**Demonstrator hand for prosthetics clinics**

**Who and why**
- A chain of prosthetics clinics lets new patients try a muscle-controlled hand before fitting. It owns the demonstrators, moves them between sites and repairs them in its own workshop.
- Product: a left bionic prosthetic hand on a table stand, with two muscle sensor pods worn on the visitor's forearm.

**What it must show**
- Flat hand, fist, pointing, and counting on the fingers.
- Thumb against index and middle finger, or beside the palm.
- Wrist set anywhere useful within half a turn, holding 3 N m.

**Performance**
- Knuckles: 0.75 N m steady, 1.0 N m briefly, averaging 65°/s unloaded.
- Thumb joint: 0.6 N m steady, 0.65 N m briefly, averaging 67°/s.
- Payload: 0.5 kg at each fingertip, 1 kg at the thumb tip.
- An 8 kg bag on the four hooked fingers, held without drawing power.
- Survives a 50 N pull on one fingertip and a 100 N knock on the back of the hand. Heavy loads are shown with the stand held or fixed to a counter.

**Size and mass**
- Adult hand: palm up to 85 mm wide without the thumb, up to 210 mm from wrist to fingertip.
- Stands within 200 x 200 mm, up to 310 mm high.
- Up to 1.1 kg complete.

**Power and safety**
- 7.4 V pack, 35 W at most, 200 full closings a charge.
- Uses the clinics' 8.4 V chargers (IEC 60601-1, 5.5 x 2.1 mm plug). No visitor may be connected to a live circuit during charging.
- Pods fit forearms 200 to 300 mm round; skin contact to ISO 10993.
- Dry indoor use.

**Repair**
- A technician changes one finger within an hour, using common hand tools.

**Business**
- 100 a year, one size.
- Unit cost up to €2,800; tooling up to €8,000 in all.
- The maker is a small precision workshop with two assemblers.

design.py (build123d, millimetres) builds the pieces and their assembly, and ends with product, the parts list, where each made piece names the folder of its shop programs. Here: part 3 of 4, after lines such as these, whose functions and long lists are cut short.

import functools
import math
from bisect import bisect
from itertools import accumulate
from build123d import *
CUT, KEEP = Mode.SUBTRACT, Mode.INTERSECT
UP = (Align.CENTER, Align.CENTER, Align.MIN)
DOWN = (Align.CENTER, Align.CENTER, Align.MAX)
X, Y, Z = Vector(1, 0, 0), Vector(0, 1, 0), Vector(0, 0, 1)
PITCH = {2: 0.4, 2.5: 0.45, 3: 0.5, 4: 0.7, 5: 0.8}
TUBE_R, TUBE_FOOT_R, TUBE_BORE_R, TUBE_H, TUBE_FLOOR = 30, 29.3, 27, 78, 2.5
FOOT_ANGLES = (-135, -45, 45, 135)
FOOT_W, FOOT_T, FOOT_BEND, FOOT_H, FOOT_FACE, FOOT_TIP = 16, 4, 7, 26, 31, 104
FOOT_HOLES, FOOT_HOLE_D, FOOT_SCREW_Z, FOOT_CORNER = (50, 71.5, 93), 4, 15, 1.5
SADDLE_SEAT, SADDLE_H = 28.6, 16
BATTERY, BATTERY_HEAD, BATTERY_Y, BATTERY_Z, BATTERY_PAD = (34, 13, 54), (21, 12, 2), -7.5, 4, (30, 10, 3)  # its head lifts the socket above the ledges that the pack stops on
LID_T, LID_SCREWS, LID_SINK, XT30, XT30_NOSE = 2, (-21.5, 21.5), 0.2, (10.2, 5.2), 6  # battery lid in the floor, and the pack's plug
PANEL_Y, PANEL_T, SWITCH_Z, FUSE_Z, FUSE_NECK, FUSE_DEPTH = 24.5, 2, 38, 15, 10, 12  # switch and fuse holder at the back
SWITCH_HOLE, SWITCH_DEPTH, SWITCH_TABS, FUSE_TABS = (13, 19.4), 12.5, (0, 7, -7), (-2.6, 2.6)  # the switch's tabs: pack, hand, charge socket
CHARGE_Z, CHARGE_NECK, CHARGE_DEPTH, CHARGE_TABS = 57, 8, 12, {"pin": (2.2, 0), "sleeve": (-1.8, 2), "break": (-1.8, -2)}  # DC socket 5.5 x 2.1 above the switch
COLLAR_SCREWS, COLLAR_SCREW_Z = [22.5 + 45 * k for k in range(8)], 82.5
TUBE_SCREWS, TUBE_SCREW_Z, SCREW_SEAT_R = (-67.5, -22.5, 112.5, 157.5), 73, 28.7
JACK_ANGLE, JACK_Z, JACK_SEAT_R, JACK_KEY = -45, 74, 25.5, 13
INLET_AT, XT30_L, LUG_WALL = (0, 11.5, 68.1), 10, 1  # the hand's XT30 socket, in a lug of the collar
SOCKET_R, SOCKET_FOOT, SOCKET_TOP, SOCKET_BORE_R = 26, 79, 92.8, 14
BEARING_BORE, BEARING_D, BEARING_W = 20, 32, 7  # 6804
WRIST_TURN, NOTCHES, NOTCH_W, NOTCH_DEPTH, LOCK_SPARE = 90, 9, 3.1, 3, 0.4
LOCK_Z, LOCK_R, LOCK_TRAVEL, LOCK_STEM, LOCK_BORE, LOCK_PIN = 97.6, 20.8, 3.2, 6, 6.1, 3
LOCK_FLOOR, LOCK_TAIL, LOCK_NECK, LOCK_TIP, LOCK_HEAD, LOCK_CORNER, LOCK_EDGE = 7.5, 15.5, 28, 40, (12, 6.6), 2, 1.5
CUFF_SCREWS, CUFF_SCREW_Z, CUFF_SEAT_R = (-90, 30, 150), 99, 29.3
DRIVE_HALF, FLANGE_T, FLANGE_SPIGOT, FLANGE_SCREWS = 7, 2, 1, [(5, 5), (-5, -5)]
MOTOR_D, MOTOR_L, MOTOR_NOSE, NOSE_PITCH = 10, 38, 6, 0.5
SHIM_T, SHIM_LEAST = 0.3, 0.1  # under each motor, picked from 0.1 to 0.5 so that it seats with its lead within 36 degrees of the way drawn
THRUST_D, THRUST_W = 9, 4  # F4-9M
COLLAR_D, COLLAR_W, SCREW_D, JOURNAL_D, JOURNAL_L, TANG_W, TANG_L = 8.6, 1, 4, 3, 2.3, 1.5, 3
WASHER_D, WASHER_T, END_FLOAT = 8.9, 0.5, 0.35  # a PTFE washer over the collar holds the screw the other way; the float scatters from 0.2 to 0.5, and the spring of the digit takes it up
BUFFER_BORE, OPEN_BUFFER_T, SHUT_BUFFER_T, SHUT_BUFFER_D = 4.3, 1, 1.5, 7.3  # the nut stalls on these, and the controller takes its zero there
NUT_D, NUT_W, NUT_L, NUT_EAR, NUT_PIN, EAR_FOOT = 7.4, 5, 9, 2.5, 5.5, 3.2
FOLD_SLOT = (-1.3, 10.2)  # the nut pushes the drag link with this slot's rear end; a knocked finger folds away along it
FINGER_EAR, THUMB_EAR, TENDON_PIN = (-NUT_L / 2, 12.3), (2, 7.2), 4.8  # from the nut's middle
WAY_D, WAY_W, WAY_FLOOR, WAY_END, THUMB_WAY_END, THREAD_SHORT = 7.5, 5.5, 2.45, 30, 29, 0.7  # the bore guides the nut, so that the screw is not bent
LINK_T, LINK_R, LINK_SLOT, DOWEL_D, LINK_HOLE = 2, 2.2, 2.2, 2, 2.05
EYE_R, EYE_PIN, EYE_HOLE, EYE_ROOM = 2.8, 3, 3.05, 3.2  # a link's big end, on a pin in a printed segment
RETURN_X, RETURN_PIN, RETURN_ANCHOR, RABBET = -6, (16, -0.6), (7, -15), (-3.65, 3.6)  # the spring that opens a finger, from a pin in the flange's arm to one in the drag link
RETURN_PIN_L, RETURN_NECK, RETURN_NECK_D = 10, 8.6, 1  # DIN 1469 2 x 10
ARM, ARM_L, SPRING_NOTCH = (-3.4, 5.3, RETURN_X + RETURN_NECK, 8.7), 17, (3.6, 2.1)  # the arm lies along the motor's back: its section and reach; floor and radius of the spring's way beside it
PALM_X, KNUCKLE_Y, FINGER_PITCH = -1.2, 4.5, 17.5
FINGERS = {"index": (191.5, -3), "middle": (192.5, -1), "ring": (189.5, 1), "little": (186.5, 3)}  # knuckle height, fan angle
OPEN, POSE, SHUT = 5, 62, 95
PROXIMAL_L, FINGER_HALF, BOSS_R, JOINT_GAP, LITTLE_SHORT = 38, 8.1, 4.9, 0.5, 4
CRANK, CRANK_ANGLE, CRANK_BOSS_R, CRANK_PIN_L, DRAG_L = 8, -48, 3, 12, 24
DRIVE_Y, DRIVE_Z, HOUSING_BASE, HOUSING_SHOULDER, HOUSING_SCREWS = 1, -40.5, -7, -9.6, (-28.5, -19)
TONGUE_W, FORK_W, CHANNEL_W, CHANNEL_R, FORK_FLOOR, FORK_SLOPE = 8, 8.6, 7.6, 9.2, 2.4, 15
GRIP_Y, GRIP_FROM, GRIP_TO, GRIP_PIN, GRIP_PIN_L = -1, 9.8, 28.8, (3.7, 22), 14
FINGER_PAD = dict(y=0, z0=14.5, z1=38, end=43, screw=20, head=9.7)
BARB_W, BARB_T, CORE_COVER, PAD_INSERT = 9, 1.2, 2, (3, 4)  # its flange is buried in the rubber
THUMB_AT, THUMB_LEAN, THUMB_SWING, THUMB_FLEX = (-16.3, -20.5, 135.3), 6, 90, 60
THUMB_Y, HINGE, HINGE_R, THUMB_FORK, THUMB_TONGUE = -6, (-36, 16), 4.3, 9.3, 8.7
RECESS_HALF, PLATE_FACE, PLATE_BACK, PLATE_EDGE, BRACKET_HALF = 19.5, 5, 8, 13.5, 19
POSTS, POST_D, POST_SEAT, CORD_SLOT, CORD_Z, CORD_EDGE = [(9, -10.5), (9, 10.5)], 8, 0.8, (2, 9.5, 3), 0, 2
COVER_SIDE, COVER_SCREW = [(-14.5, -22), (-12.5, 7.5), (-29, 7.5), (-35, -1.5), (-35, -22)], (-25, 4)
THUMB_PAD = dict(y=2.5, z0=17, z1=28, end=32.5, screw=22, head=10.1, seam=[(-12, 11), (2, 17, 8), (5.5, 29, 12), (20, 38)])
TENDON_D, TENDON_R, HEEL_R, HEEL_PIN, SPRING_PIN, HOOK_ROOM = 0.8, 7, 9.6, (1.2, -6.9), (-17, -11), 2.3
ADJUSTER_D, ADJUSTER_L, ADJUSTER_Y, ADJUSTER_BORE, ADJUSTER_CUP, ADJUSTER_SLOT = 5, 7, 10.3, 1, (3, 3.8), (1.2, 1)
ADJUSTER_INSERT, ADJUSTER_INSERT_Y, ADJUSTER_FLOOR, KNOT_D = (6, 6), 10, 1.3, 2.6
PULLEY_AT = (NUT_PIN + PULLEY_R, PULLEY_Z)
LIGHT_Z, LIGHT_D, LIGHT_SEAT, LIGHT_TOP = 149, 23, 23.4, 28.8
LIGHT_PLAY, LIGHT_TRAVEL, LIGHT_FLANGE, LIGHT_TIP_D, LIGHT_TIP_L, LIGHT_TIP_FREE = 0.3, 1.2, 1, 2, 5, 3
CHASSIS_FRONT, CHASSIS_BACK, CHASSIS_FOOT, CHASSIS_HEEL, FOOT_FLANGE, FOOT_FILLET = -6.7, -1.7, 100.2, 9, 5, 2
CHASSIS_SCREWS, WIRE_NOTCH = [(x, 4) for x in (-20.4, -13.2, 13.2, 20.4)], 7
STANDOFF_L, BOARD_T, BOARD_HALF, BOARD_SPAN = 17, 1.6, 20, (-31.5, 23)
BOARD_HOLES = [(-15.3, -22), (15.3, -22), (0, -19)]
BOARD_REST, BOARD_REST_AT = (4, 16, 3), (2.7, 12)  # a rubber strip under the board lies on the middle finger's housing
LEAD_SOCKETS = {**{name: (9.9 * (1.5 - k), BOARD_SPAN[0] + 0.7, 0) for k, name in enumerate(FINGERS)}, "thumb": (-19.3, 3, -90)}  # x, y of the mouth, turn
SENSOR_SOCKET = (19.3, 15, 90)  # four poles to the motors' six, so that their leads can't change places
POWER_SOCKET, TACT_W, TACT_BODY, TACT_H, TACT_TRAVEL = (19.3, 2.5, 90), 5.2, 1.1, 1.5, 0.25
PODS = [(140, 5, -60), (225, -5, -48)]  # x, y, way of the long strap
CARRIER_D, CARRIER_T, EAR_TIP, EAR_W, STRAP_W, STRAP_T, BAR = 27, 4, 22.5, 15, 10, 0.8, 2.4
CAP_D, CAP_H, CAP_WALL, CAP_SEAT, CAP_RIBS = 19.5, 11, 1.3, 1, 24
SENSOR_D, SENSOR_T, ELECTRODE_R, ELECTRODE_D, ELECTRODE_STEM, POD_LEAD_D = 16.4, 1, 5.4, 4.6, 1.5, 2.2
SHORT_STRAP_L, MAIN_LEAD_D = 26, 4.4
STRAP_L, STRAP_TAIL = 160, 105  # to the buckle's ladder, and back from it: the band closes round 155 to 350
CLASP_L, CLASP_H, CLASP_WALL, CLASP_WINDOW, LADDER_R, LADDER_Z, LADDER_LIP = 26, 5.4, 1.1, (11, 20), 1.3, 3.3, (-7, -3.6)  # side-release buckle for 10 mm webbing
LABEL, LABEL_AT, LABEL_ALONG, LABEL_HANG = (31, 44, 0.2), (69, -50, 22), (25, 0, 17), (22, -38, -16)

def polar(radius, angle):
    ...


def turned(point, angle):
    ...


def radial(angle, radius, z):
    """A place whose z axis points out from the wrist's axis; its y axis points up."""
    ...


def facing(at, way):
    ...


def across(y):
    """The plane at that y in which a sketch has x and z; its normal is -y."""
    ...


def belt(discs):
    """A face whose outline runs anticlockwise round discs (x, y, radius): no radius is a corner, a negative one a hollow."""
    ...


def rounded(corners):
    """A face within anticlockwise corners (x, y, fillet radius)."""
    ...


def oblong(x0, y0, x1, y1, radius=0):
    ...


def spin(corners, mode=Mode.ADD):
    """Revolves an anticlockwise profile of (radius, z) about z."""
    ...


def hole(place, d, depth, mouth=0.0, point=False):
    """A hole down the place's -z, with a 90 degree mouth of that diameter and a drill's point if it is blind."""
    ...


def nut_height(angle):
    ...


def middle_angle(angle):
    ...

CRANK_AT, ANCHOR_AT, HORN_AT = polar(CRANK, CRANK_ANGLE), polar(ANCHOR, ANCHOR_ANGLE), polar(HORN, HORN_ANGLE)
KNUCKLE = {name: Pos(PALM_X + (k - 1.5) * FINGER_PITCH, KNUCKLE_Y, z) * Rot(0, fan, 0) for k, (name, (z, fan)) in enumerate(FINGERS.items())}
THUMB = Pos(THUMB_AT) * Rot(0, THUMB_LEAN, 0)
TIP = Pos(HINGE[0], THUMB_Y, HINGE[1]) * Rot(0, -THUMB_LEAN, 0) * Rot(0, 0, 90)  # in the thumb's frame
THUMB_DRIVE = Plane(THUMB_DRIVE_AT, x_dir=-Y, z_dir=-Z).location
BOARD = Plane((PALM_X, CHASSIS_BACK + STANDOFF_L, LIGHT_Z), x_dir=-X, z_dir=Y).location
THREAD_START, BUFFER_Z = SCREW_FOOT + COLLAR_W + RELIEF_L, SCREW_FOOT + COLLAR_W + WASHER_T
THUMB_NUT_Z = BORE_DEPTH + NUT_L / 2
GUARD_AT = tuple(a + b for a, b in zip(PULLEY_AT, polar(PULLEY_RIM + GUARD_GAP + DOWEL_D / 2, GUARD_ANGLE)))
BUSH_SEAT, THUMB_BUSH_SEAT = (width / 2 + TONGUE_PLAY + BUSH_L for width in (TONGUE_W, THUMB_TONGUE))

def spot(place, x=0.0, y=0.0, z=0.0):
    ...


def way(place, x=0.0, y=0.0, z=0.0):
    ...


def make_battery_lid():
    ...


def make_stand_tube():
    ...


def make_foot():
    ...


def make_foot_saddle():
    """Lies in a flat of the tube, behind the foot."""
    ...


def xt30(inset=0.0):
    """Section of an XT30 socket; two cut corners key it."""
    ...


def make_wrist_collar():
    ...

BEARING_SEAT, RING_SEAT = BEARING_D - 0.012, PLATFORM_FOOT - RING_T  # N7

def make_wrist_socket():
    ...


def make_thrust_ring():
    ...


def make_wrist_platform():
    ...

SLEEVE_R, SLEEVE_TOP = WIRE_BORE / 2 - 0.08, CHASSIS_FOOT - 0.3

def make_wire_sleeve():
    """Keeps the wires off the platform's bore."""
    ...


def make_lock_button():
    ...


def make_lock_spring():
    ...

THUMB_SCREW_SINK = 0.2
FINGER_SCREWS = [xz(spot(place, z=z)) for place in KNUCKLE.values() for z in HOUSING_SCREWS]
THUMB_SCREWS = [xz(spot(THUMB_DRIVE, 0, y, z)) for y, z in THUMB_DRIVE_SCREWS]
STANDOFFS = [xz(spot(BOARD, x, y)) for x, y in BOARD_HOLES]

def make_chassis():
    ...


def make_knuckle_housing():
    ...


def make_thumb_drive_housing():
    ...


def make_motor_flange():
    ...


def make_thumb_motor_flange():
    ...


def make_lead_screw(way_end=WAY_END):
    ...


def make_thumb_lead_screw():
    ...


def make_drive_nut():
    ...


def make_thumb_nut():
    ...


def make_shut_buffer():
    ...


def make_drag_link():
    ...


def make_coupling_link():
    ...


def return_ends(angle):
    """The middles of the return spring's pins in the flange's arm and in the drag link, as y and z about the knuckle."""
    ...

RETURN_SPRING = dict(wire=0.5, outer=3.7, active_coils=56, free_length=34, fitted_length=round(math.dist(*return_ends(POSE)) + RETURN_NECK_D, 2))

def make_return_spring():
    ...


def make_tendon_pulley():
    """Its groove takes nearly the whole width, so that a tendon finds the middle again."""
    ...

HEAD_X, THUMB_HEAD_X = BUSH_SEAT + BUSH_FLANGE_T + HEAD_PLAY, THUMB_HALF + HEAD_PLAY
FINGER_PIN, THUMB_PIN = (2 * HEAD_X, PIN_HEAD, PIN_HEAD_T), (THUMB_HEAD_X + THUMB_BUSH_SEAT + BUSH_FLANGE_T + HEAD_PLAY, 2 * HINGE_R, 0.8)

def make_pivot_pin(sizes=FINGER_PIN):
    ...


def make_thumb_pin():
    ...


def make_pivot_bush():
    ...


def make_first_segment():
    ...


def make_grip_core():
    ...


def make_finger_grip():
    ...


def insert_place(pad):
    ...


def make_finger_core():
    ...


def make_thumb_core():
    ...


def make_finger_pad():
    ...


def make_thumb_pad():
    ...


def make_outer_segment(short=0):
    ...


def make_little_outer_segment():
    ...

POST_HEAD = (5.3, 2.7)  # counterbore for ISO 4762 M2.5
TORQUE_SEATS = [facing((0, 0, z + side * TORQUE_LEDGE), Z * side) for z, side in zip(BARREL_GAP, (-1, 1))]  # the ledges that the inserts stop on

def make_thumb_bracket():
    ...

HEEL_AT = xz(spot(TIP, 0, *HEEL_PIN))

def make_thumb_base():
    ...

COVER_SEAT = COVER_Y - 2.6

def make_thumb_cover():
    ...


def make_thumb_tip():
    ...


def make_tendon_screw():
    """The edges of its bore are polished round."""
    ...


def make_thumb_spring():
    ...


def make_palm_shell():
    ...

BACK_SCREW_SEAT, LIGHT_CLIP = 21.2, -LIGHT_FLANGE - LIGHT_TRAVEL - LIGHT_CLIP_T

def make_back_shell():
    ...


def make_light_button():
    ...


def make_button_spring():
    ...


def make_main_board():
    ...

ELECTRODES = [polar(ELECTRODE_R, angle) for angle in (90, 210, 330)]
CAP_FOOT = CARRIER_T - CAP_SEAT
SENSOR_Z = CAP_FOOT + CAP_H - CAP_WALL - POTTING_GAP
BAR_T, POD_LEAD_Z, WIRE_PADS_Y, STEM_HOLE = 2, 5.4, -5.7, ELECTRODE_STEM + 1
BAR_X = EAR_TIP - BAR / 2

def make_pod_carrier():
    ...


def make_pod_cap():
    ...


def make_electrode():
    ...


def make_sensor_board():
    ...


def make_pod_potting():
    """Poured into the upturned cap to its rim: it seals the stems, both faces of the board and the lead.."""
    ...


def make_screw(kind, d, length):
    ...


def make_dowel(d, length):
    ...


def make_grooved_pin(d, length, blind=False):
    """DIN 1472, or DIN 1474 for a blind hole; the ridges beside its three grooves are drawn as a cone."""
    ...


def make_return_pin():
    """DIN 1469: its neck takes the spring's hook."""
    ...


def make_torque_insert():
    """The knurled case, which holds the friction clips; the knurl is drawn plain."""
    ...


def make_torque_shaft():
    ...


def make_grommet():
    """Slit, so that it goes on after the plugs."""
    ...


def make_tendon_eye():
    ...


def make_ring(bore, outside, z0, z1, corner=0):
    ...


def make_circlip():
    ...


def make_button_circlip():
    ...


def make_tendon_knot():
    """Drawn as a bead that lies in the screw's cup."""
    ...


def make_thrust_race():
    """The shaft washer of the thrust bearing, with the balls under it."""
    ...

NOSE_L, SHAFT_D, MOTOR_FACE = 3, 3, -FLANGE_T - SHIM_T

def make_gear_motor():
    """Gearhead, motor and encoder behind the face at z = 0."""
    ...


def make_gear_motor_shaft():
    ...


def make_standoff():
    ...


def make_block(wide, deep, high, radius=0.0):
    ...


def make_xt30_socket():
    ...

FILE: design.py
def make_battery():
    with BuildPart() as pack:
        add(make_block(*BATTERY, 3))
        add(make_block(*BATTERY_HEAD, 1).moved(Pos(0, 0, BATTERY[2])))
        add(make_xt30_socket().moved(Pos(0, 0, BATTERY[2] + BATTERY_HEAD[2])))
    return pack.part


def make_xt30_plug():
    with BuildPart() as plug:
        extrude(xt30(0.68), -XT30_NOSE)
        extrude(xt30(0.1), 7)
    return plug.part


def make_board_socket(wide, deep, high):
    """A side-entry socket with its mouth at y = 0 and a key along its roof."""
    with BuildPart() as socket:
        extrude(oblong(-wide / 2, 0, wide / 2, deep), high)
        extrude(Plane.XZ * plug_nose(wide, high), -3, mode=CUT)
    return socket.part


def plug_nose(wide, high):
    half = wide / 2 - 0.8
    return belt([(-half, 0.4), (half, 0.4), (half, high - 0.4), (half - 1, high - 0.4), (half - 1, high - 0.8), (-half, high - 0.8)])


PLUG_TAIL = 2.5


def make_board_plug(wide, deep, high):
    with BuildPart() as plug:
        extrude(Plane.XZ * plug_nose(wide + 0.04, high), -3)
        extrude(Pos(0, 0, 0.1) * oblong(-wide / 2 + 0.5, -PLUG_TAIL, wide / 2 - 0.5, 0), high - 0.1)
    return plug.part


SH_SOCKET, SENSOR_SIZES, POWER_SIZES = (8, 4.3, 2.9), (6, 4.3, 2.9), (9.8, 6.1, 2)  # JST SH, 6 and 4 poles; Molex Pico-Lock, 4 poles


def make_tact_switch():
    with BuildPart() as switch:
        Box(TACT_W, TACT_W, TACT_BODY, align=UP)
        hole(Pos(0, 0, TACT_BODY), 2.1, TACT_BODY - 0.3)
    return switch.part


def make_tact_plunger():
    with BuildPart() as plunger:
        spin([(0, 0.3 + TACT_TRAVEL), (1, 0.3 + TACT_TRAVEL), (1, TACT_H), (0, TACT_H)])
    return plunger.part


def make_main_switch():
    wide, high = 12.7, 18.9
    with BuildPart() as switch:
        extrude(oblong(-7.5, -10.5, 7.5, 10.5, 1), 2)
        Box(wide, high, SWITCH_DEPTH, align=DOWN)
        for side in (0, 180):  # snap wedges
            extrude(Rot(0, 0, side) * (Plane.YZ * belt([(9.4, -8.1), (10.15, -2.9), (9.4, -1.35)])), 2.8, both=True)
        extrude(Pos(0, 0, 2) * oblong(-5.65, -8.45, 5.65, 8.45), -6.6, mode=CUT)
        hole(facing((6, 0, 1), X), 1.3, 12)
        with Locations(*[(0, y, -SWITCH_DEPTH) for y in SWITCH_TABS]):
            Box(4.8, 0.8, 7.5, align=DOWN)
    return switch.part

def make_main_switch_rocker():
    """About its pivot, switched on."""
    with BuildPart() as rocker:
        with BuildSketch(Plane.YZ):
            Circle(8.3)
            add(Rot(0, 0, -10) * belt([(-9, -2), (9, -2), (9, 2.9), (0, 1.3), (-9, 2.9)]), mode=KEEP)
        extrude(amount=5.5, both=True)
        Cylinder(0.6, 11.9, rotation=(0, 90, 0))
    return rocker.part


def make_fuse_holder():
    """With its fuse, under a slotted cap that unscrews from outside."""
    r = FUSE_NECK / 2
    with BuildPart() as holder:
        spin([(0, -FUSE_DEPTH), (r, -FUSE_DEPTH), (r, 0), (r + 1.3, 0), (r + 1.3, 1.2), (r - 0.3, 1.2), (r - 0.3, 3.5, 0.5), (0, 3.5)])
        extrude(Pos(0, 0, 3.5) * oblong(-r, -0.5, r, 0.5), -1, mode=CUT)
        with Locations(*[(x, 0, -FUSE_DEPTH) for x in FUSE_TABS]):
            Box(0.3, 1.6, 5, align=DOWN)
    return holder.part


def make_panel_nut(d, flats, high):
    with BuildPart() as nut:
        with BuildSketch():
            RegularPolygon(flats / 2, 6, major_radius=False)
            Circle(d / 2, mode=CUT)
        extrude(amount=high)
    return nut.part


def make_charge_socket():
    r = CHARGE_NECK / 2
    with BuildPart() as socket:
        spin([(0, -CHARGE_DEPTH), (r, -CHARGE_DEPTH), (r, 0), (r + 1.5, 0), (r + 1.5, 2, 0.4), (2.9, 2), (2.9, -7.5), (1, -7.5), (1, 0.5, 0.6), (0, 0.5)])
        with Locations(*[(x, y, -CHARGE_DEPTH) for x, y in CHARGE_TABS.values()]):
            Box(0.4, 2, 4.5, align=DOWN)
    return socket.part


JACK_NECK, JACK_NUT_T = 4.5, 2


def make_jack_nut():
    """A pegged tube spanner of its own diameter turns it by two slots."""
    with BuildPart() as nut:
        add(make_ring(6, 8, 0, JACK_NUT_T))
        extrude(Pos(0, 0, JACK_NUT_T) * oblong(-5, -0.5, 5, 0.5), -0.8, mode=CUT)
    return nut.part


def make_jack_socket():
    with BuildPart() as jack:
        Box(10.5, 9, 10, align=DOWN)
        Cylinder(3, JACK_NECK, align=UP)
        hole(Pos(0, 0, JACK_NECK), 3.5, 14)
        with Locations(*[(x, y, -10) for x in (-3.6, 3.6) for y in (-2.8, 0)]):
            Box(0.3, 1.2, 3, align=DOWN)
    return jack.part


BOOT_R, BOOT_END = 9.5, -27


def make_jack_plug():
    """An overmoulded angled plug: its pin points to -z, its boot to -y."""
    with BuildPart() as plug:
        extrude(Plane.YZ * belt([(-5.5, 0), (7, 0), (7, 10.5), (3, 14.5), (-5.5, 14.5)]), 6.2, both=True)
        chamfer(plug.edges().filter_by(lambda edge: abs(edge.center().X) > 6 and edge.center().Y > -5 and edge.center().Z > 1), 1.5)
        loft([across(y) * Pos(0, BOOT_R) * oblong(-half, -half, half, half, 1.8) for y, half in ((-5, 4.4), (BOOT_END, 3.7))])
        spin([(0, -14), (1, -14), (1.75, -12.5), (1.75, 0), (0, 0)])
    return plug.part


def make_lead_splitter():
    with BuildPart() as splitter:
        spin([(MAIN_LEAD_D / 2, -5), (2.7, -5), (3.2, -3.5), (3.2, 3.5), (2.7, 5), (MAIN_LEAD_D / 2, 5)])
    return splitter.part


def make_lead_label():
    """A flag, folded round the lead along x and stuck to itself."""
    wide, long, thick = LABEL
    with BuildPart() as label:
        with BuildSketch(Plane.YZ):
            Circle(POD_LEAD_D / 2 + thick)
            add(oblong(0, -thick, long, thick))
            Circle(POD_LEAD_D / 2, mode=CUT)
        extrude(amount=wide)
    return label.part


def make_lead_clip():
    with BuildPart() as clip:
        extrude(oblong(-8.5, -2.5, 8.5, 2.5, 1), 5)
        extrude(oblong(-3, -5, 0, 5, 0.5), 8)
        hole(facing((9, 0, 2.5), X), POD_LEAD_D, 18)
    return clip.part


def sewn_loop(place):
    """The end of a strap, folded round the bar at the place's origin and sewn."""
    t, half, top = STRAP_T, BAR / 2, BAR_T + 2 * STRAP_T
    loop = Plane.XZ * (rounded([(-half - t, 0, t), (11, 0), (11, 2 * t), (7, 2 * t, 2), (half + t, top, t), (-half - t, top, t)]) - oblong(-half, t, half, t + BAR_T))
    return Solid.extrude((Pos(0, -STRAP_W / 2, 0) * loop).face(), Y * STRAP_W).moved(place)


def make_short_strap():
    with BuildPart() as strap:
        extrude(Plane.XZ * oblong(0, 0, SHORT_STRAP_L, STRAP_T), STRAP_W / 2, both=True)
        add([sewn_loop(Location()), sewn_loop(Pos(SHORT_STRAP_L, 0, 0) * Rot(0, 0, 180))])
    return strap.part


def make_long_strap():
    """Its far end goes round the ladder's bar and back under the toothed lip."""
    t, bar, lip = STRAP_T, (STRAP_L, LADDER_Z), STRAP_L + LADDER_LIP[1]
    wave = [(20, 0, 14), (33, 4.5, 14), (46, 0, 14)]
    with BuildPart() as strap:
        with BuildSketch(Plane.XZ):
            add(rounded([(0, 0), *wave, (lip, 0), (lip, 2 * t), (STRAP_L - STRAP_TAIL, 2 * t), (STRAP_L - STRAP_TAIL, t), *[(x, z + t, r) for x, z, r in wave[::-1]], (0, t)]))
            add(belt([(lip - 1, 0), (STRAP_L - 1, 2, 2), (*bar, LADDER_R + t), (lip, 2 * t), (lip - 1, 2 * t)]))
            add(belt([(lip + 0.3, t), (STRAP_L - 1, 2, 2 - t), (*bar, LADDER_R)]), mode=CUT)
        extrude(amount=STRAP_W / 2, both=True)
        add(sewn_loop(Location()))
    return strap.part


CLASP_BORE = EAR_W / 2 - CLASP_WALL  # half the width inside the socket


def make_strap_clasp():
    """The buckle's socket: the plug's barbs spring into its side windows."""
    with BuildPart() as clasp:
        extrude(Pos(0, 0, STRAP_T) * oblong(-BAR / 2, -EAR_W / 2, 8, EAR_W / 2, 2), BAR_T)
        extrude(oblong(5, -EAR_W / 2, CLASP_L, EAR_W / 2, 1), CLASP_H)
        extrude(oblong(BAR / 2, -STRAP_W / 2 - 0.7, 4.4, STRAP_W / 2 + 0.7, 0.6), CLASP_H, mode=CUT)
        extrude(Pos(0, 0, CLASP_WALL) * oblong(8, -CLASP_BORE, CLASP_L + 1, CLASP_BORE), CLASP_H - 2 * CLASP_WALL, mode=CUT)
        extrude(Pos(0, 0, CLASP_WALL) * oblong(CLASP_WINDOW[0], -EAR_W, CLASP_WINDOW[1], EAR_W), CLASP_H - 2 * CLASP_WALL, mode=CUT)
        with Locations(*[(sum(CLASP_WINDOW) / 2, side * (EAR_W / 2 + 2.2), 0) for side in (-1, 1)]):  # hollows for the fingers that press the barbs
            Cylinder(4.6, CLASP_H, align=UP, mode=CUT)
    return clasp.part


def make_strap_plug():
    """The buckle's plug, about its ladder's bar: two sprung barbs and a guide."""
    half, inner, root, mouth, low = EAR_W / 2, STRAP_W / 2 + 0.5, 5.5, 8, CLASP_WALL + 0.15
    catch, arm, (lip0, lip1) = mouth + CLASP_L - CLASP_WINDOW[1] + 0.2, CLASP_BORE - 0.15, LADDER_LIP
    with BuildPart() as plug:
        extrude(oblong(lip0, -half, root, half, 1), CLASP_H)
        extrude(oblong(lip1, -inner, 3, inner), CLASP_H, mode=CUT)
        teeth = [(lip0 + (lip1 - lip0) * k / 6, 2 * STRAP_T + (0.4 if k % 2 == 0 and k < 6 else -0.1)) for k in (6, 5, 4, 3, 2, 1, 0)]
        extrude(Plane.XZ * belt([(lip0 - 1, -1), (lip1 + 1, -1), *teeth]), inner, both=True, mode=CUT)
        with Locations(facing((0, 0, LADDER_Z), Y)):
            Cylinder(LADDER_R, 2 * inner + 1)
        extrude(oblong(root - 1, -3, mouth, 3), CLASP_H)
        extrude(Pos(0, 0, low) * oblong(root, -1.3, catch + 9, 1.3, 1), CLASP_H - 2 * low)
        barb = [(root - 1, arm - 1.3), (catch + 7.5, arm - 1.8, 0.4), (catch + 7.5, arm - 0.6, 0.4), (catch + 2, arm + 0.9), (catch, arm + 0.9), (catch, arm), (root - 1, arm)]
        for turn in (0, 180):
            extrude(Pos(0, 0, CLASP_H / 2) * Rot(turn, 0, 0) * rounded(barb), CLASP_H / 2 - low, both=True)
    return plug.part


def link_place(knuckle, start, end):
    return knuckle * Plane((-LINK_T / 2, *start), x_dir=(0, end[0] - start[0], end[1] - start[1]), z_dir=X).location


def pinned(place, y, z, length):
    return place * facing((-length / 2, y, z), X)


def finger_places(name):
    knuckle = KNUCKLE[name]
    first = knuckle * Rot(POSE, 0, 0)
    outer = first * Pos(0, 0, PROXIMAL_L) * Rot(middle_angle(POSE), 0, 0)
    crank, nut_pin = turned(CRANK_AT, POSE), (DRIVE_Y + NUT_PIN, nut_height(POSE))
    horn = [a + b for a, b in zip(polar(PROXIMAL_L, 90 + POSE), turned(HORN_AT, POSE + middle_angle(POSE)))]
    hook, eye = (Vector(RETURN_X, *end) for end in return_ends(POSE))
    return dict(knuckle=knuckle, first=first, outer=outer, pad=outer * Pos(0, 0, -LITTLE_SHORT * (name == "little")), drive=knuckle * Pos(0, DRIVE_Y, DRIVE_Z),
                nut=knuckle * Pos(0, DRIVE_Y, nut_pin[1] - FOLD_SLOT[0]), drag=link_place(knuckle, nut_pin, crank), coupler=link_place(knuckle, ANCHOR_AT, horn), spring=knuckle * facing(hook, eye - hook) * Pos(0, 0, -RETURN_NECK_D / 2))


PLACES = [finger_places(name) for name in FINGERS]
THUMB_TIP, THUMB_NUT = THUMB * TIP, THUMB_DRIVE * Pos(0, 0, THUMB_NUT_Z)
PIVOTS = [f[on] * facing((HEAD_X, 0, 0), X) for f in PLACES for on in ("first", "outer")]  # each head faces its neighbour's flush end
THUMB_PIVOT, ADJUSTER = THUMB_TIP * facing((-THUMB_HEAD_X, 0, 0), -X), THUMB_TIP * facing((0, ADJUSTER_Y, TENDON_R), Y)
PACK_PLUG, BOARD_TOP = Pos(0, BATTERY_Y, BATTERY_Z + BATTERY[2] + BATTERY_HEAD[2]), BOARD * Pos(0, 0, BOARD_T)
DRIVES = [f["drive"] for f in PLACES] + [THUMB_DRIVE]
PADS = [(f["pad"], FINGER_PAD) for f in PLACES] + [(THUMB_TIP, THUMB_PAD)]
PULLEY = THUMB_DRIVE * facing((0, *PULLEY_AT), X)
LOCK, LIGHT = radial(90, 0, LOCK_Z), facing((PALM_X, LIGHT_SEAT, LIGHT_Z), Y)
JACK, SWITCH, FUSE, INLET = radial(JACK_ANGLE, JACK_SEAT_R, JACK_Z), radial(90, PANEL_Y, SWITCH_Z), radial(90, PANEL_Y, FUSE_Z), Pos(INLET_AT)
PLUG, CHARGE = JACK * Pos(0, 0, JACK_NECK), radial(90, PANEL_Y, CHARGE_Z)
on_board = lambda x, y, turn=0: BOARD_TOP * Pos(x, y, 0) * Rot(0, 0, turn)
SOCKETS = {name: on_board(*at) for name, at in LEAD_SOCKETS.items()}
SENSORS, POWER = on_board(*SENSOR_SOCKET), on_board(*POWER_SOCKET)
SPRING_ENDS = [spot(THUMB, x, THUMB_Y, z) for x, z in (SPRING_PIN, HEEL_AT)]
SPRING_WAY = (SPRING_ENDS[1] - SPRING_ENDS[0]).normalized()
SPRING = facing(SPRING_ENDS[0] - SPRING_WAY * DOWEL_D / 2, SPRING_WAY)
POD_PLACES = [Pos(x, y, 0) * Rot(0, 0, turn) * Rot(0, 0, 180) for x, y, turn in PODS]
SPLITTER = facing((55, -38, 17), (0.75, -0.3, -0.55))
LABEL_PLACE = Plane(LABEL_AT, x_dir=LABEL_ALONG, z_dir=Vector(LABEL_ALONG).cross(Vector(LABEL_HANG))).location
LEAD_CLIP = Pos(146, -38, 0) * Rot(0, 0, 10)

if __name__ == "__main__":
    foot, saddle, bush, pin, electrode = make_foot(), make_foot_saddle(), make_pivot_bush(), make_pivot_pin(), make_electrode()
    housing, flange, lead_screw, nut, drag_link, coupling_link = make_knuckle_housing(), make_motor_flange(), make_lead_screw(), make_drive_nut(), make_drag_link(), make_coupling_link()
    first, outer, grip, pad = make_first_segment(), make_outer_segment(), make_finger_grip(), make_finger_pad()
    motor, shaft, race, washer = make_gear_motor(), make_gear_motor_shaft(), make_thrust_race(), make_ring(SCREW_D + 0.2, THRUST_D, 0, 1.2)
    carrier, cap, sensor, clasp, long_strap, short_strap = make_pod_carrier(), make_pod_cap(), make_sensor_board(), make_strap_clasp(), make_long_strap(), make_short_strap()
    socket, plug, standoff = make_board_socket(*SH_SOCKET), make_board_plug(*SH_SOCKET), make_standoff()
    nut_dowel, anchor_dowel, pulley_dowel, return_pin, return_spring = make_dowel(DOWEL_D, NUT_W), make_dowel(DOWEL_D, TONGUE_W), make_dowel(DOWEL_D, 12), make_return_pin(), make_return_spring()
    horn_pin, crank_pin, pin_screw = make_grooved_pin(EYE_PIN, TONGUE_W), make_grooved_pin(EYE_PIN, CRANK_PIN_L), make_screw("LOW", 2, 3)
    slide_washer, open_buffer, shut_buffer = make_ring(SCREW_D + 0.2, WASHER_D, 0, WASHER_T), make_ring(BUFFER_BORE, WASHER_D, 0, OPEN_BUFFER_T), make_shut_buffer()
    core, torque_insert, torque_shaft, xt30_plug, strap_plug = make_finger_core(), make_torque_insert(), make_torque_shaft(), make_xt30_plug(), make_strap_plug()
    grip_core, grip_pin, shim, potting = make_grip_core(), make_grooved_pin(DOWEL_D, GRIP_PIN_L), make_ring(MOTOR_NOSE + 0.1, MOTOR_D, 0, SHIM_T), make_pod_potting()
    foot_insert, collar_insert, pad_insert = make_ring(4, 5, -6, 0), make_ring(2.5, 3.5, -4, 0), make_ring(2, PAD_INSERT[0], -PAD_INSERT[1], 0)
    foot_screw, tube_screw, collar_screw = make_screw("ISO7380", 4, 12), make_screw("ISO7380", 2.5, 6), make_screw("ISO7380", 2.5, 8)
    chassis_screw, finger_screw, drive_screw = make_screw("ISO10642", 3, 10), make_screw("ISO10642", 3, 8), make_screw("ISO10642", 2.5, 6)
    cuff_screw, pad_screw = make_screw("ISO10642", 2, 8), make_screw("ISO10642", 2, 10)
    flange_screw, bracket_screw, back_screw = make_screw("ISO4762", 2, 6), make_screw("ISO4762", 2.5, 10), make_screw("ISO7045", 2, 10)
    assembly = Compound(children=[
        Pos(0, 0, 0) * make_stand_tube(),  # Stand tube-1
        *[Rot(0, 0, angle) * foot for angle in FOOT_ANGLES],  # Foot
        *[radial(angle, SADDLE_SEAT, FOOT_SCREW_Z) * saddle for angle in FOOT_ANGLES],  # Foot saddle
        *[radial(angle, SADDLE_SEAT, FOOT_SCREW_Z) * foot_insert for angle in FOOT_ANGLES],  # Foot insert
        *[radial(angle, FOOT_FACE + FOOT_T, FOOT_SCREW_Z) * foot_screw for angle in FOOT_ANGLES],  # Foot screw
        Pos(0, BATTERY_Y, BATTERY_Z) * make_battery(),  # Battery-1
        PACK_PLUG * xt30_plug,  # Battery plug-1
        Pos(0, BATTERY_Y, 0) * make_battery_lid(),  # Battery lid-1
        Pos(0, BATTERY_Y, LID_T) * make_block(*BATTERY_PAD),  # Battery pad-1
        *[facing((x, BATTERY_Y, LID_T), -Z) * collar_insert for x in LID_SCREWS],  # Lid insert
        *[facing((x, BATTERY_Y, LID_SINK), -Z) * drive_screw for x in LID_SCREWS],  # Lid screw
        SWITCH * make_main_switch(),  # Main switch-1
        SWITCH * Pos(0, 0, 1) * make_main_switch_rocker(),  # Main switch rocker-1
        FUSE * make_fuse_holder(),  # Fuse holder-1
        FUSE * Pos(0, 0, -PANEL_T - 2) * make_panel_nut(FUSE_NECK, 12, 2),  # Fuse holder nut-1
        CHARGE * make_charge_socket(),  # Charge socket-1
        CHARGE * Pos(0, 0, -PANEL_T - 2) * make_panel_nut(CHARGE_NECK, 10, 2),  # Charge socket nut-1
        Pos(0, 0, 0) * make_wrist_collar(),  # Wrist collar-1
        *[radial(angle, TUBE_BORE_R - 0.3, TUBE_SCREW_Z) * collar_insert for angle in TUBE_SCREWS],  # Collar insert
        *[radial(angle, SCREW_SEAT_R, TUBE_SCREW_Z) * tube_screw for angle in TUBE_SCREWS],  # Tube screw
        *[radial(angle, SCREW_SEAT_R, COLLAR_SCREW_Z) * collar_screw for angle in COLLAR_SCREWS],  # Collar screw
        INLET * make_xt30_socket(),  # Hand socket-1
        INLET * xt30_plug,  # Hand plug-1
        JACK * make_jack_socket(),  # Jack socket-1
        JACK * Pos(0, 0, PANEL_T) * make_jack_nut(),  # Jack nut-1
        PLUG * make_jack_plug(),  # Jack plug-1
        Pos(0, 0, 0) * make_wrist_socket(),  # Wrist socket-1
        Pos(0, 0, SOCKET_FOOT) * make_ring(23.9, BEARING_D, 0, BEARING_W, 0.3),  # Wrist bearing outer ring-1
        Pos(0, 0, SOCKET_FOOT) * make_ring(BEARING_BORE, 23.8, 0, BEARING_W, 0.3),  # Wrist bearing inner ring-1
        Pos(0, 0, SOCKET_FOOT - 1.2) * Rot(0, 0, 45) * make_circlip(),  # Circlip-1
        Pos(0, 0, RING_SEAT) * make_thrust_ring(),  # Thrust ring-1
        Pos(0, 0, 0) * make_wrist_platform(),  # Wrist platform-1
        Pos(0, 0, 0) * make_wire_sleeve(),  # Wire sleeve-1
        Pos(0, 0, SLEEVE_TOP - 0.5) * make_grommet(),  # Wire grommet-1
        LOCK * make_lock_button(),  # Lock button-1
        LOCK * Pos(0, 0, LOCK_FLOOR) * make_lock_spring(),  # Lock spring-1
        Pos(0, LOCK_R, SOCKET_TOP - NOTCH_DEPTH + 0.3) * make_dowel(LOCK_PIN, 10),  # Lock pin-1
        Pos(0, 0, 0) * make_chassis(),  # Chassis-1
        *[Pos(x, y, CHASSIS_FOOT + FOOT_FLANGE) * chassis_screw for x, y in CHASSIS_SCREWS],  # Chassis screw
        *[f["knuckle"] * housing for f in PLACES],  # Knuckle housing
        *[facing((x, CHASSIS_FRONT, z), -Y) * finger_screw for x, z in FINGER_SCREWS],  # Finger screw
        THUMB_DRIVE * make_thumb_drive_housing(),  # Thumb drive housing-1
        *[facing((x, CHASSIS_BACK - THUMB_SCREW_SINK, z), Y) * drive_screw for x, z in THUMB_SCREWS],  # Thumb drive screw
        *[f["drive"] * flange for f in PLACES],  # Motor flange
        THUMB_DRIVE * make_thumb_motor_flange(),  # Thumb motor flange-1
        *[place * Pos(0, 0, MOTOR_FACE) * shim for place in DRIVES],  # Motor shim
        *[place * facing((x, y, -FLANGE_T), -Z) * flange_screw for place in DRIVES for x, y in FLANGE_SCREWS],  # Flange screw
        *[place * Pos(0, 0, MOTOR_FACE) * motor for place in DRIVES],  # Gear motor
        *[place * Pos(0, 0, MOTOR_FACE) * shaft for place in DRIVES],  # Gear motor shaft
        *[place * Pos(0, 0, FLANGE_SPIGOT) * washer for place in DRIVES],  # Thrust bearing washer
        *[place * Pos(0, 0, FLANGE_SPIGOT) * race for place in DRIVES],  # Thrust bearing race
        *[place * Pos(0, 0, BUFFER_Z - WASHER_T) * slide_washer for place in DRIVES],  # Collar washer
        *[place * Pos(0, 0, BUFFER_Z) * open_buffer for place in DRIVES],  # Open buffer
        *[place * Pos(0, 0, end - SHUT_BUFFER_T) * shut_buffer for place, end in zip(DRIVES, [WAY_END] * 4 + [THUMB_WAY_END])],  # Shut buffer
        *[f["drive"] * lead_screw for f in PLACES],  # Lead screw
        THUMB_DRIVE * make_thumb_lead_screw(),  # Thumb lead screw-1
        *[f["nut"] * nut for f in PLACES],  # Drive nut
        THUMB_NUT * make_thumb_nut(),  # Thumb nut-1
        *[f["drag"] * drag_link for f in PLACES],  # Drag link
        *[f["drag"] * facing((*RETURN_PIN, LINK_T / 2 + ARM[2]), -Z) * return_pin for f in PLACES],  # Return pin
        *[f["drive"] * facing((ARM[2], *RETURN_ANCHOR), -X) * return_pin for f in PLACES],  # Return pin
        *[f["spring"] * return_spring for f in PLACES],  # Return spring
        *[f["coupler"] * coupling_link for f in PLACES],  # Coupling link
        *[f["first"] * first for f in PLACES],  # First segment
        *[f["first"] * grip for f in PLACES],  # Finger grip
        *[f["first"] * grip_core for f in PLACES],  # Grip core
        *[pinned(f["first"], *GRIP_PIN, GRIP_PIN_L) * grip_pin for f in PLACES],  # Grip pin
        *[f["outer"] * outer for f in PLACES[:3]],  # Outer segment
        PLACES[3]["outer"] * make_little_outer_segment(),  # Little outer segment-1
        *[f["pad"] * pad for f in PLACES],  # Finger pad
        *[f["pad"] * core for f in PLACES],  # Finger core
        *[place * insert_place(p) * pad_insert for place, p in PADS],  # Pad insert
        *[place * facing((0, p["head"], p["screw"]), Y) * pad_screw for place, p in PADS[:4]],  # Pad screw
        *[place * pin for place in PIVOTS],  # Pivot pin
        *[place * facing((0, 0, -FINGER_PIN[0]), -Z) * pin_screw for place in PIVOTS],  # Pin screw
        THUMB_PIVOT * facing((0, 0, -THUMB_PIN[0]), -Z) * pin_screw,  # Pin screw-9
        *[f["first"] * facing((side * BUSH_SEAT, 0, z), X * side) * bush for f in PLACES for z in (0, PROXIMAL_L) for side in (-1, 1)],  # Pivot bush
        *[THUMB_TIP * facing((side * THUMB_BUSH_SEAT, 0, 0), X * side) * bush for side in (-1, 1)],  # Pivot bush
        *[pinned(f["nut"], NUT_PIN, FOLD_SLOT[0], NUT_W) * nut_dowel for f in PLACES],  # Nut dowel
        pinned(THUMB_NUT, NUT_PIN, TENDON_PIN, NUT_W) * nut_dowel,  # Nut dowel-5
        *[pinned(f["knuckle"], *ANCHOR_AT, TONGUE_W) * anchor_dowel for f in PLACES],  # Anchor dowel
        *[pinned(f["outer"], *HORN_AT, TONGUE_W) * horn_pin for f in PLACES],  # Horn pin
        *[pinned(f["first"], *CRANK_AT, CRANK_PIN_L) * crank_pin for f in PLACES],  # Crank pin
        pinned(THUMB_DRIVE * Pos(-0.7, 0, 0), *PULLEY_AT, 12) * pulley_dowel,  # Pulley dowel-1
        pinned(THUMB_DRIVE * Pos(-0.7, 0, 0), *GUARD_AT, 12) * pulley_dowel,  # Guard dowel-1
        THUMB * facing((SPRING_PIN[0], THUMB_Y + 6.5, SPRING_PIN[1]), -Y) * make_grooved_pin(DOWEL_D, 12, blind=True),  # Spring pin-1
        pinned(THUMB_TIP, *HEEL_PIN, 8) * make_grooved_pin(DOWEL_D, 8),  # Heel pin-1
        PULLEY * make_tendon_pulley(),  # Tendon pulley-1
        THUMB * make_thumb_bracket(),  # Thumb bracket-1
        *[THUMB * facing((x, PLATE_FACE + POST_HEAD[1], z), -Y) * bracket_screw for x, z in POSTS],  # Bracket screw
        *[THUMB * ledge * torque_insert for ledge in TORQUE_SEATS],  # Torque insert
        *[THUMB * ledge * torque_shaft for ledge in TORQUE_SEATS],  # Torque insert shaft
        THUMB * facing((0, 0, CORD_Z), X) * make_tendon_eye(),  # Tendon eye-1
        THUMB * make_thumb_base(),  # Thumb base-1
        THUMB * make_thumb_cover(),  # Thumb cover-1
        THUMB * facing((COVER_SCREW[0], COVER_SEAT, COVER_SCREW[1]), -Y) * make_screw("TAPPING", 2.2, 9.5),  # Cover screw-1
        THUMB_TIP * make_thumb_tip(),  # Thumb tip-1
        THUMB_TIP * make_thumb_pad(),  # Thumb pad-1
        THUMB_TIP * make_thumb_core(),  # Thumb core-1
        THUMB_TIP * facing((0, THUMB_PAD["head"], THUMB_PAD["screw"]), Y) * cuff_screw,  # Thumb pad screw-1
        ADJUSTER * Pos(0, 0, ADJUSTER_INSERT_Y - ADJUSTER_Y) * make_ring(ADJUSTER_D, ADJUSTER_INSERT[0], -ADJUSTER_INSERT[1], 0),  # Tendon insert-1
        ADJUSTER * make_tendon_screw(),  # Tendon screw-1
        ADJUSTER * make_tendon_knot(),  # Tendon knot-1
        THUMB_PIVOT * make_thumb_pin(),  # Thumb pin-1
        SPRING * make_thumb_spring(),  # Thumb spring-1
        *[facing((x, CHASSIS_BACK, z), Y) * standoff for x, z in STANDOFFS],  # Standoff
        BOARD * make_main_board(),  # Main board-1
        BOARD * Pos(*BOARD_REST_AT, -BOARD_REST[2]) * make_block(*BOARD_REST),  # Board rest-1
        on_board(*BOARD_HOLES[2]) * flange_screw,  # Flange screw-11
        *[place * socket for place in SOCKETS.values()],  # Lead socket
        *[place * plug for place in SOCKETS.values()],  # Lead plug
        SENSORS * make_board_socket(*SENSOR_SIZES),  # Sensor socket-1
        SENSORS * make_board_plug(*SENSOR_SIZES),  # Sensor plug-1
        POWER * make_board_socket(*POWER_SIZES),  # Power socket-1
        POWER * make_board_plug(*POWER_SIZES),  # Power plug-1
        BOARD_TOP * make_tact_switch(),  # Tact switch-1
        BOARD_TOP * make_tact_plunger(),  # Tact switch plunger-1
        BOARD_TOP * Pos(0, 0, TACT_BODY) * make_button_spring(),  # Button spring-1
        LIGHT * make_light_button(),  # Light button-1

        BOARD_TOP * Pos(0, 0, TACT_H + LIGHT_PLAY) * make_dowel(LIGHT_TIP_D, LIGHT_TIP_L),  # Button tip-1
        LIGHT * Pos(0, 0, LIGHT_CLIP) * make_button_circlip(),  # Button circlip-1
        Pos(0, 0, 0) * make_palm_shell(),  # Palm shell-1
        Pos(0, 0, 0) * make_back_shell(),  # Back shell-1
        *[radial(angle, CUFF_SEAT_R, CUFF_SCREW_Z) * cuff_screw for angle in CUFF_SCREWS],  # Cuff screw
        *[facing((x, BACK_SCREW_SEAT, z), Y) * back_screw for x, z in STANDOFFS[:2]],  # Back screw
        *[place * carrier for place in POD_PLACES],  # Pod carrier
        *[place * Pos(0, 0, CAP_FOOT) * cap for place in POD_PLACES],  # Pod cap
        *[place * Pos(0, 0, SENSOR_Z) * Rot(0, 180, 0) * sensor for place in POD_PLACES],  # Sensor board
        *[place * Pos(0, 0, CAP_FOOT) * potting for place in POD_PLACES],  # Pod potting
        *[place * Pos(x, y, CAP_FOOT + CAP_H) * electrode for place in POD_PLACES for x, y in ELECTRODES],  # Electrode
        *[place * Rot(0, 0, 180) * Pos(BAR_X, 0, 0) * long_strap for place in POD_PLACES],  # Long strap
        *[place * Pos(BAR_X, 0, 0) * short_strap for place in POD_PLACES],  # Short strap
        *[place * Pos(BAR_X + SHORT_STRAP_L, 0, 0) * clasp for place in POD_PLACES],  # Strap clasp
        *[place * Rot(0, 0, 180) * Pos(BAR_X + STRAP_L, 0, 0) * strap_plug for place in POD_PLACES],  # Strap plug
        SPLITTER * make_lead_splitter(),  # Lead splitter-1
        LABEL_PLACE * make_lead_label(),  # Lead label-1
        LEAD_CLIP * make_lead_clip(),  # Lead clip-1
    ])

    SCREW_LEAD = PITCH[SCREW_D]
    # Fingers: greased (friction 0.08), 0.053 N m gives 165 N in the drag link (thread 0.40, nut's guide 0.91, pins 0.95). The return spring takes 3 to 6 N; the arm is 5.7 to 8 mm.
    #   Behind bridge and choke, the 11.3 mm take 1.3 s free and 2.5 s at rated torque. Stalled, 0.89 A give 181 N and 1.0 N m. A knock on the back of a finger folds it against the spring alone.
    # Thumb: stalled, 0.71 A and 0.045 N m give 120 N in the tendon (its bends 0.82), on an arm of 7 mm: a pinch of 22 N. The nut has 3.3 mm to spare; the knot bears about 300 N.
    # Button: it clicks at 0.85 mm and stops at 1.2, where the tip (6 N/mm) presses the switch with 4 N; a knock of 100 N bends the shell 0.7 mm and makes that 8 N.
    MOTOR = "10 mm coreless planetary gear motor 36:1, 7.4 V, 850 rpm free, 540 rpm at 0.053 N m and 0.82 A, 0.08 N m for a short time, with Hall encoder"
    THRUST = "miniature thrust ball bearing F4-9M, 4 x 9 x 4"
    TACT = "tact switch TL3342, 5.2 x 5.2 x 1.5, surface mount, 1.6 N, 12 V 50 mA"
    ROCKER = "snap-in changeover rocker switch KCD1-102, on-on, three tabs, 10 A, for a cut-out of 19.2 x 13"
    JACK_NAME = "jack socket 3.5 mm, four poles, panel, M6 x 0.5"
    FUSE_NAME = "panel fuse holder with its M10 nut and a TR5 fuse, 5 A"
    CHARGE_NAME = "DC panel socket 5.5 x 2.1 with break contact, 5 A, and its M8 nut"
    TORQUE = "torque hinge insert 6 x 8, knurled case and 4 mm knurled shaft, 0.35 N m both ways"
    BUCKLE = "side-release buckle for 10 mm webbing, with ladder lock"
    NYLON, ANODISED, SOFT, BRIGHT, BLACK = "#1d1e20 plastic", "black anodised", "#2a2b2d rubber", "stainless steel", "blackened steel"

    def made(name, material, finish, **more):
        return {name: {"folder": name.lower().replace(" ", "_"), "material": material, "finish": finish, **more}}

    def thread(male, d, pitch, z0, z1):
        return {"male": male, "d": d, "pitch": pitch, "from": [0, 0, z0], "to": [0, 0, z1]}

    def copies(name, *numbers):
        return [f"{name}-{n}" for n in numbers]

    def put(names, source, travel, **more):
        return {"put": [names] if isinstance(names, str) else names, "from": list(source), "travel": travel, **more}

    def group(name, base, *steps):
        return {"group": name, "steps": [{"put": [base]}, *steps]}

    def radially(name, angles, travel=14):
        return [put(f"{name}-{n}", (*polar(1, angle), 0), travel) for n, angle in enumerate(angles, 1)]

    def cable(d, finish, *points):
        return {"d": d, "finish": finish, "through": [[on, list(at), list(Vector(along).normalized())] for on, at, along in points]}

    def plug_end(place, x=0.0, high=1.5):
        return "hand", spot(place, x, -PLUG_TAIL, high), way(place, y=1)

    def drive_steps(n, screw, flange, place):
        """The motor is screwed into its flange on the bench, where its lead swings free."""
        below = way(place, z=-1)
        return [put(f"Open buffer-{n}", below, 10), put(f"Collar washer-{n}", below, 10), put(screw, below, 38), put([f"Thrust bearing race-{n}", f"Thrust bearing washer-{n}"], below, 10), put(flange, below, 6),
                put(copies("Flange screw", 2 * n - 1, 2 * n), below, 20), put(f"Motor shim-{n}", below, 20), put([f"Gear motor-{n}", f"Gear motor shaft-{n}"], below, 25)]

    def pad_steps(n, piece, inside, screw, place):
        back = way(place, y=1)
        return [group(f"pad {n}", inside, put(f"Pad insert-{n}", back, 16), put(piece, -back, 16)), put(f"@pad {n}", -back, 20), put(screw, back, 16)]

    def rotor(n, screw):
        return [screw, f"Gear motor shaft-{n}", f"Thrust bearing race-{n}"]

    bodies = {"stand": ["Stand tube-1"], "rocker": ["Main switch rocker-1"], "lock button": ["Lock button-1", "Lock pin-1"], "light button": ["Light button-1", "Button tip-1"], "plunger": ["Tact switch plunger-1"],
              "hand": ["Wrist platform-1", "Wrist bearing inner ring-1", "Circlip-1", "Lock spring-1", "Chassis-1", *copies("Chassis screw", 1, 2, 3, 4), *copies("Finger screw", *range(1, 9)),
                       "Thumb drive housing-1", *copies("Thumb drive screw", 1, 2), *copies("Flange screw", *range(1, 12)), "Pulley dowel-1", "Guard dowel-1", "Thumb bracket-1", *copies("Bracket screw", 1, 2),
                       *copies("Torque insert", 1, 2), "Wire sleeve-1", "Wire grommet-1", "Button spring-1", "Button circlip-1", "Board rest-1", "Thumb motor flange-1", *copies("Return spring", 1, 2, 3, 4),
                       *[f"{name}-{n}" for name in ("Motor shim", "Gear motor", "Thrust bearing washer", "Collar washer", "Open buffer", "Shut buffer") for n in range(1, 6)], *copies("Standoff", 1, 2, 3), "Main board-1",
                       *[f"{name}-{n}" for name in ("Lead socket", "Lead plug") for n in range(1, 6)], "Sensor socket-1", "Sensor plug-1", "Power socket-1", "Power plug-1", "Tact switch-1",
                       "Palm shell-1", "Back shell-1", *copies("Cuff screw", 1, 2, 3), *copies("Back screw", 1, 2)],
              "thumb base": ["Thumb base-1", "Thumb cover-1", "Cover screw-1", *copies("Torque insert shaft", 1, 2), *copies("Pivot bush", 17, 18), "Spring pin-1", "Thumb spring-1", "Tendon eye-1"],
              "thumb tip": ["Thumb tip-1", "Thumb pad-1", "Thumb core-1", "Pad insert-5", "Thumb pad screw-1", "Thumb pin-1", "Pin screw-9", "Heel pin-1", "Tendon insert-1", "Tendon screw-1", "Tendon knot-1"],
              "thumb nut": ["Thumb nut-1", "Nut dowel-5"], "thumb screw": rotor(5, "Thumb lead screw-1"), "pulley": ["Tendon pulley-1"]}
    hinge = lambda name, on, moves, place, axis, **more: {"name": name, "type": "hinge", "on": on, "moves": moves, "at": list(place.position), "axis": list(way(place, *axis)), **more}
    slide = lambda name, moves, place, axis, span, **more: {"name": name, "type": "slide", "on": "hand", "moves": moves, "at": list(place.position), "axis": list(way(place, *axis)), "range": span, **more}
    thumb_stroke = TENDON_R * math.radians(THUMB_FLEX)
    joints = [hinge("wrist", "stand", "hand", Pos(0, 0, SOCKET_FOOT + BEARING_W / 2), Z, range=[-WRIST_TURN, WRIST_TURN], after={"wrist lock": LOCK_TRAVEL}, holds_by=["Lock pin-1", "Wrist socket-1"]),
              slide("wrist lock", "lock button", LOCK * Pos(0, 0, LOCK_R), -Z, [0, LOCK_TRAVEL]),
              slide("function button", "light button", LIGHT, -Z, [0, LIGHT_TRAVEL]),
              slide("tact switch", "plunger", BOARD_TOP, -Z, [0, TACT_TRAVEL]),
              hinge("main switch", "stand", "rocker", SWITCH * Pos(0, 0, 1), X, range=[0, 20], holds_by=["Main switch rocker-1", "Main switch-1"]),
              hinge("thumb swing", "hand", "thumb base", THUMB, Z, range=[0, THUMB_SWING], holds_by=["Torque insert-1", "Torque insert shaft-1"]),
              hinge("thumb flexion", "thumb base", "thumb tip", THUMB_TIP, X, range=[0, THUMB_FLEX]),
              slide("thumb nut", "thumb nut", THUMB_NUT, Z, [0, thumb_stroke]),
              hinge("thumb screw", "hand", "thumb screw", THUMB_DRIVE, Z),
              hinge("pulley", "hand", "pulley", PULLEY, Z)]
    couples = [{"follows": "thumb nut", "drive": "thumb flexion", "ratio": thumb_stroke / THUMB_FLEX, "cable": True},
               {"follows": "thumb screw", "drive": "thumb nut", "ratio": -360 / SCREW_LEAD, "between": ["Thumb lead screw-1", "Thumb nut-1"]}]
    drives = [{"joint": "thumb flexion", "by": ["Gear motor-5", "Gear motor shaft-5"], "rated": 0.6, "peak": 0.65, "speed": 67}]
    tools = [{"on": "Thumb pad-1", "at": list(spot(THUMB_TIP, 0, -2, 31)), "payload_kg": 1}]
    # Every thread in metal gets medium threadlocker; it is listed as glue only where a motor's torque would undo it, and on the tendon's screw, which draws up against nothing.
    joins = [["Thrust bearing race-5", "Thumb lead screw-1", "glue"], *[[f"Gear motor-{n}", f"Motor flange-{n}", "glue"] for n in range(1, 5)], ["Gear motor-5", "Thumb motor flange-1", "glue"], ["Nut dowel-5", "Thumb nut-1", "press"],
             *[[name, "Thumb drive housing-1", "glue"] for name in ("Pulley dowel-1", "Guard dowel-1", "Shut buffer-5")], ["Tendon eye-1", "Thumb base-1", "glue"], ["Heel pin-1", "Thumb tip-1", "press"], ["Thumb pin-1", "Thumb tip-1", "press"],
             ["Thumb pad-1", "Thumb core-1", "overmould"], *[[name, "Thumb bracket-1", "press"] for name in copies("Torque insert", 1, 2)],
             *[[name, "Thumb base-1", "press"] for name in ["Spring pin-1", *copies("Torque insert shaft", 1, 2), *copies("Pivot bush", 17, 18)]],  # the cover, the recess and the hinge pin shut these in
             ["Lock pin-1", "Lock button-1", "press"], ["Wire sleeve-1", "Wrist platform-1", "glue"], ["Wrist bearing outer ring-1", "Wrist socket-1", "press"], ["Wrist bearing inner ring-1", "Wrist platform-1", "press"],
             *[[name, "Stand tube-1", "press"] for name in copies("Foot insert", 1, 2, 3, 4) + copies("Lid insert", 1, 2)],  # knurled inserts, melted in with a hot tip
             *[[name, "Wrist collar-1", "press"] for name in copies("Collar insert", 1, 2, 3, 4)],  # melted in likewise
             ["Pad insert-5", "Thumb core-1", "press"], ["Tendon insert-1", "Thumb tip-1", "press"],  # melted in likewise
             ["Tendon screw-1", "Tendon insert-1", "glue"], ["Button tip-1", "Light button-1", "glue"], ["Button circlip-1", "Back shell-1", "snap"], ["Board rest-1", "Main board-1", "glue"],
             ["Battery pad-1", "Battery lid-1", "glue"], ["Main switch-1", "Stand tube-1", "snap"], ["Hand socket-1", "Wrist collar-1", "glue"], ["Wire grommet-1", "Wire sleeve-1", "glue"],
             *[[name, "Main board-1", "solder"] for name in [*copies("Lead socket", *range(1, 6)), "Sensor socket-1", "Power socket-1", "Tact switch-1"]],
             *[[f"Lead plug-{n}", f"Lead socket-{n}", "press"] for n in range(1, 6)], ["Sensor plug-1", "Sensor socket-1", "press"],  # plugs hold by their contact springs and latches
             ["Power plug-1", "Power socket-1", "press"], ["Battery plug-1", "Battery-1", "press"], ["Hand plug-1", "Hand socket-1", "press"], ["Jack plug-1", "Jack socket-1", "press"]]
    loops, springs, followers, finger_steps, pod_steps = [], [], [], {}, []

    for n, (name, f) in enumerate(zip(FINGERS, PLACES), 1):
        frame, near, screw = f"Knuckle housing-{n}", f"First segment-{n}", f"Lead screw-{n}"
        far = f"Outer segment-{n}" if n < 4 else "Little outer segment-1"
        bushes, pins, dowels = copies("Pivot bush", *range(4 * n - 3, 4 * n + 1)), copies("Pivot pin", 2 * n - 1, 2 * n), [f"{kind}-{n}" for kind in ("Nut dowel", "Anchor dowel", "Horn pin")]
        keepers = copies("Pin screw", 2 * n - 1, 2 * n)
        side, back = way(f["knuckle"], x=1), way(f["knuckle"], y=1)
        bodies["hand"] += [frame, f"Motor flange-{n}", f"Return pin-{n + 4}", pins[0], keepers[0], dowels[1]]
        bodies |= {f"{name} first": [near, f"Finger grip-{n}", f"Grip core-{n}", f"Grip pin-{n}", f"Crank pin-{n}", *bushes], f"{name} outer": [far, f"Finger pad-{n}", f"Finger core-{n}", f"Pad insert-{n}", f"Pad screw-{n}", pins[1], keepers[1], dowels[2]],
                   f"{name} nut": [f"Drive nut-{n}"], f"{name} screw": rotor(n, screw), f"{name} drag link": [f"Drag link-{n}", dowels[0], f"Return pin-{n}"], f"{name} coupling link": [f"Coupling link-{n}"]}
        joints += [hinge(f"{name} knuckle", "hand", f"{name} first", f["first"], X, range=[OPEN - POSE, SHUT - POSE]),
                   hinge(f"{name} middle joint", f"{name} first", f"{name} outer", f["outer"], X, range=[middle_angle(a) - middle_angle(POSE) for a in (OPEN, SHUT)]),
                   hinge(f"{name} coupling link", "hand", f"{name} coupling link", f["coupler"] * Pos(0, 0, LINK_T / 2), Z),
                   hinge(f"{name} drag link", f"{name} first", f"{name} drag link", f["drag"] * Pos(DRAG_L, 0, LINK_T / 2), Z),
                   slide(f"{name} nut", f"{name} nut", f["nut"], Z, [nut_height(a) - nut_height(POSE) for a in (OPEN, SHUT)]),
                   hinge(f"{name} screw", "hand", f"{name} screw", f["drive"], Z)]
        loops += [{"between": [f"{name} coupling link", f"{name} outer"], "at": list(spot(f["outer"], 0, *HORN_AT)), "axis": list(side)},
                  {"between": [f"{name} nut", f"{name} drag link"], "type": "slot", "at": list(spot(f["nut"], 0, NUT_PIN, FOLD_SLOT[0])), "axis": list(side), "along": list(way(f["nut"], z=1))}]
        followers.append({"joint": f"{name} nut", "between": [f"Drive nut-{n}", dowels[0]], "toward": 1})  # the return spring keeps the dowel and its slot's rear end together
        springs.append({"copy": f"Return spring-{n}", "from": ["hand", list(f["spring"].position)], "to": [f"{name} drag link", list(spot(f["spring"], z=RETURN_SPRING["fitted_length"]))]})
        couples.append({"follows": f"{name} screw", "drive": f"{name} nut", "ratio": -360 / SCREW_LEAD, "between": [screw, f"Drive nut-{n}"]})
        drives.append({"joint": f"{name} knuckle", "by": [f"Gear motor-{n}", f"Gear motor shaft-{n}"], "rated": 0.75, "peak": 1.0, "speed": 65})
        tools.append({"on": f"Finger pad-{n}", "at": list(spot(f["pad"], 0, -4.5, 38)), "payload_kg": 0.5})
        joins += [[f"Thrust bearing race-{n}", screw, "glue"], [pins[0], frame, "press"], [dowels[1], frame, "press"], [pins[1], far, "press"], [dowels[2], far, "press"], [f"Shut buffer-{n}", frame, "glue"],
                  *[[piece, f"Drag link-{n}", "press"] for piece in (dowels[0], f"Return pin-{n}")], [f"Return pin-{n + 4}", f"Motor flange-{n}", "press"], [f"Pad insert-{n}", f"Finger core-{n}", "press"],
                  [f"Finger pad-{n}", f"Finger core-{n}", "overmould"], [f"Finger grip-{n}", f"Grip core-{n}", "overmould"], *[[piece, near, "press"] for piece in (f"Crank pin-{n}", f"Grip pin-{n}", *bushes)]]
        finger_steps[name] = [group(f"{name} finger", frame, put(f"Shut buffer-{n}", way(f["drive"], z=-1), 35),
                               group(f"{name} nut", f"Drive nut-{n}", put(f"Drag link-{n}", back, 10), put(dowels[0], side, 10)), put(f"@{name} nut", way(f["drive"], z=-1), 50),
                               *drive_steps(n, screw, f"Motor flange-{n}", f["drive"]),
                               put(f"Coupling link-{n}", way(f["coupler"], x=1), 10), put(dowels[1], side, 10),
                               group(f"{name} tip", far, *pad_steps(n, f"Finger pad-{n}", f"Finger core-{n}", f"Pad screw-{n}", f["pad"])), put(f"@{name} tip", way(f["coupler"], x=1), 20), put(dowels[2], side, 14),
                               group(f"{name} segment", near, put(bushes[::2], -side, 8), put(bushes[1::2], side, 8)),
                               put(f"@{name} segment", way(f["first"], y=1), 35), put(f"Crank pin-{n}", side, 18), put(pins, side, 20), put(keepers, -side, 6),
                               group(f"{name} grip", f"Grip core-{n}", put(f"Finger grip-{n}", way(f["first"], y=-1), 10)), put(f"@{name} grip", way(f["first"], y=-1), 18), put(f"Grip pin-{n}", side, 18),
                               put(copies("Return pin", n, n + 4), -side, 12), put(f"Return spring-{n}", -side, 10)),
                         put(f"@{name} finger", Y, 90), put(copies("Finger screw", 2 * n - 1, 2 * n), -Y, 12)]
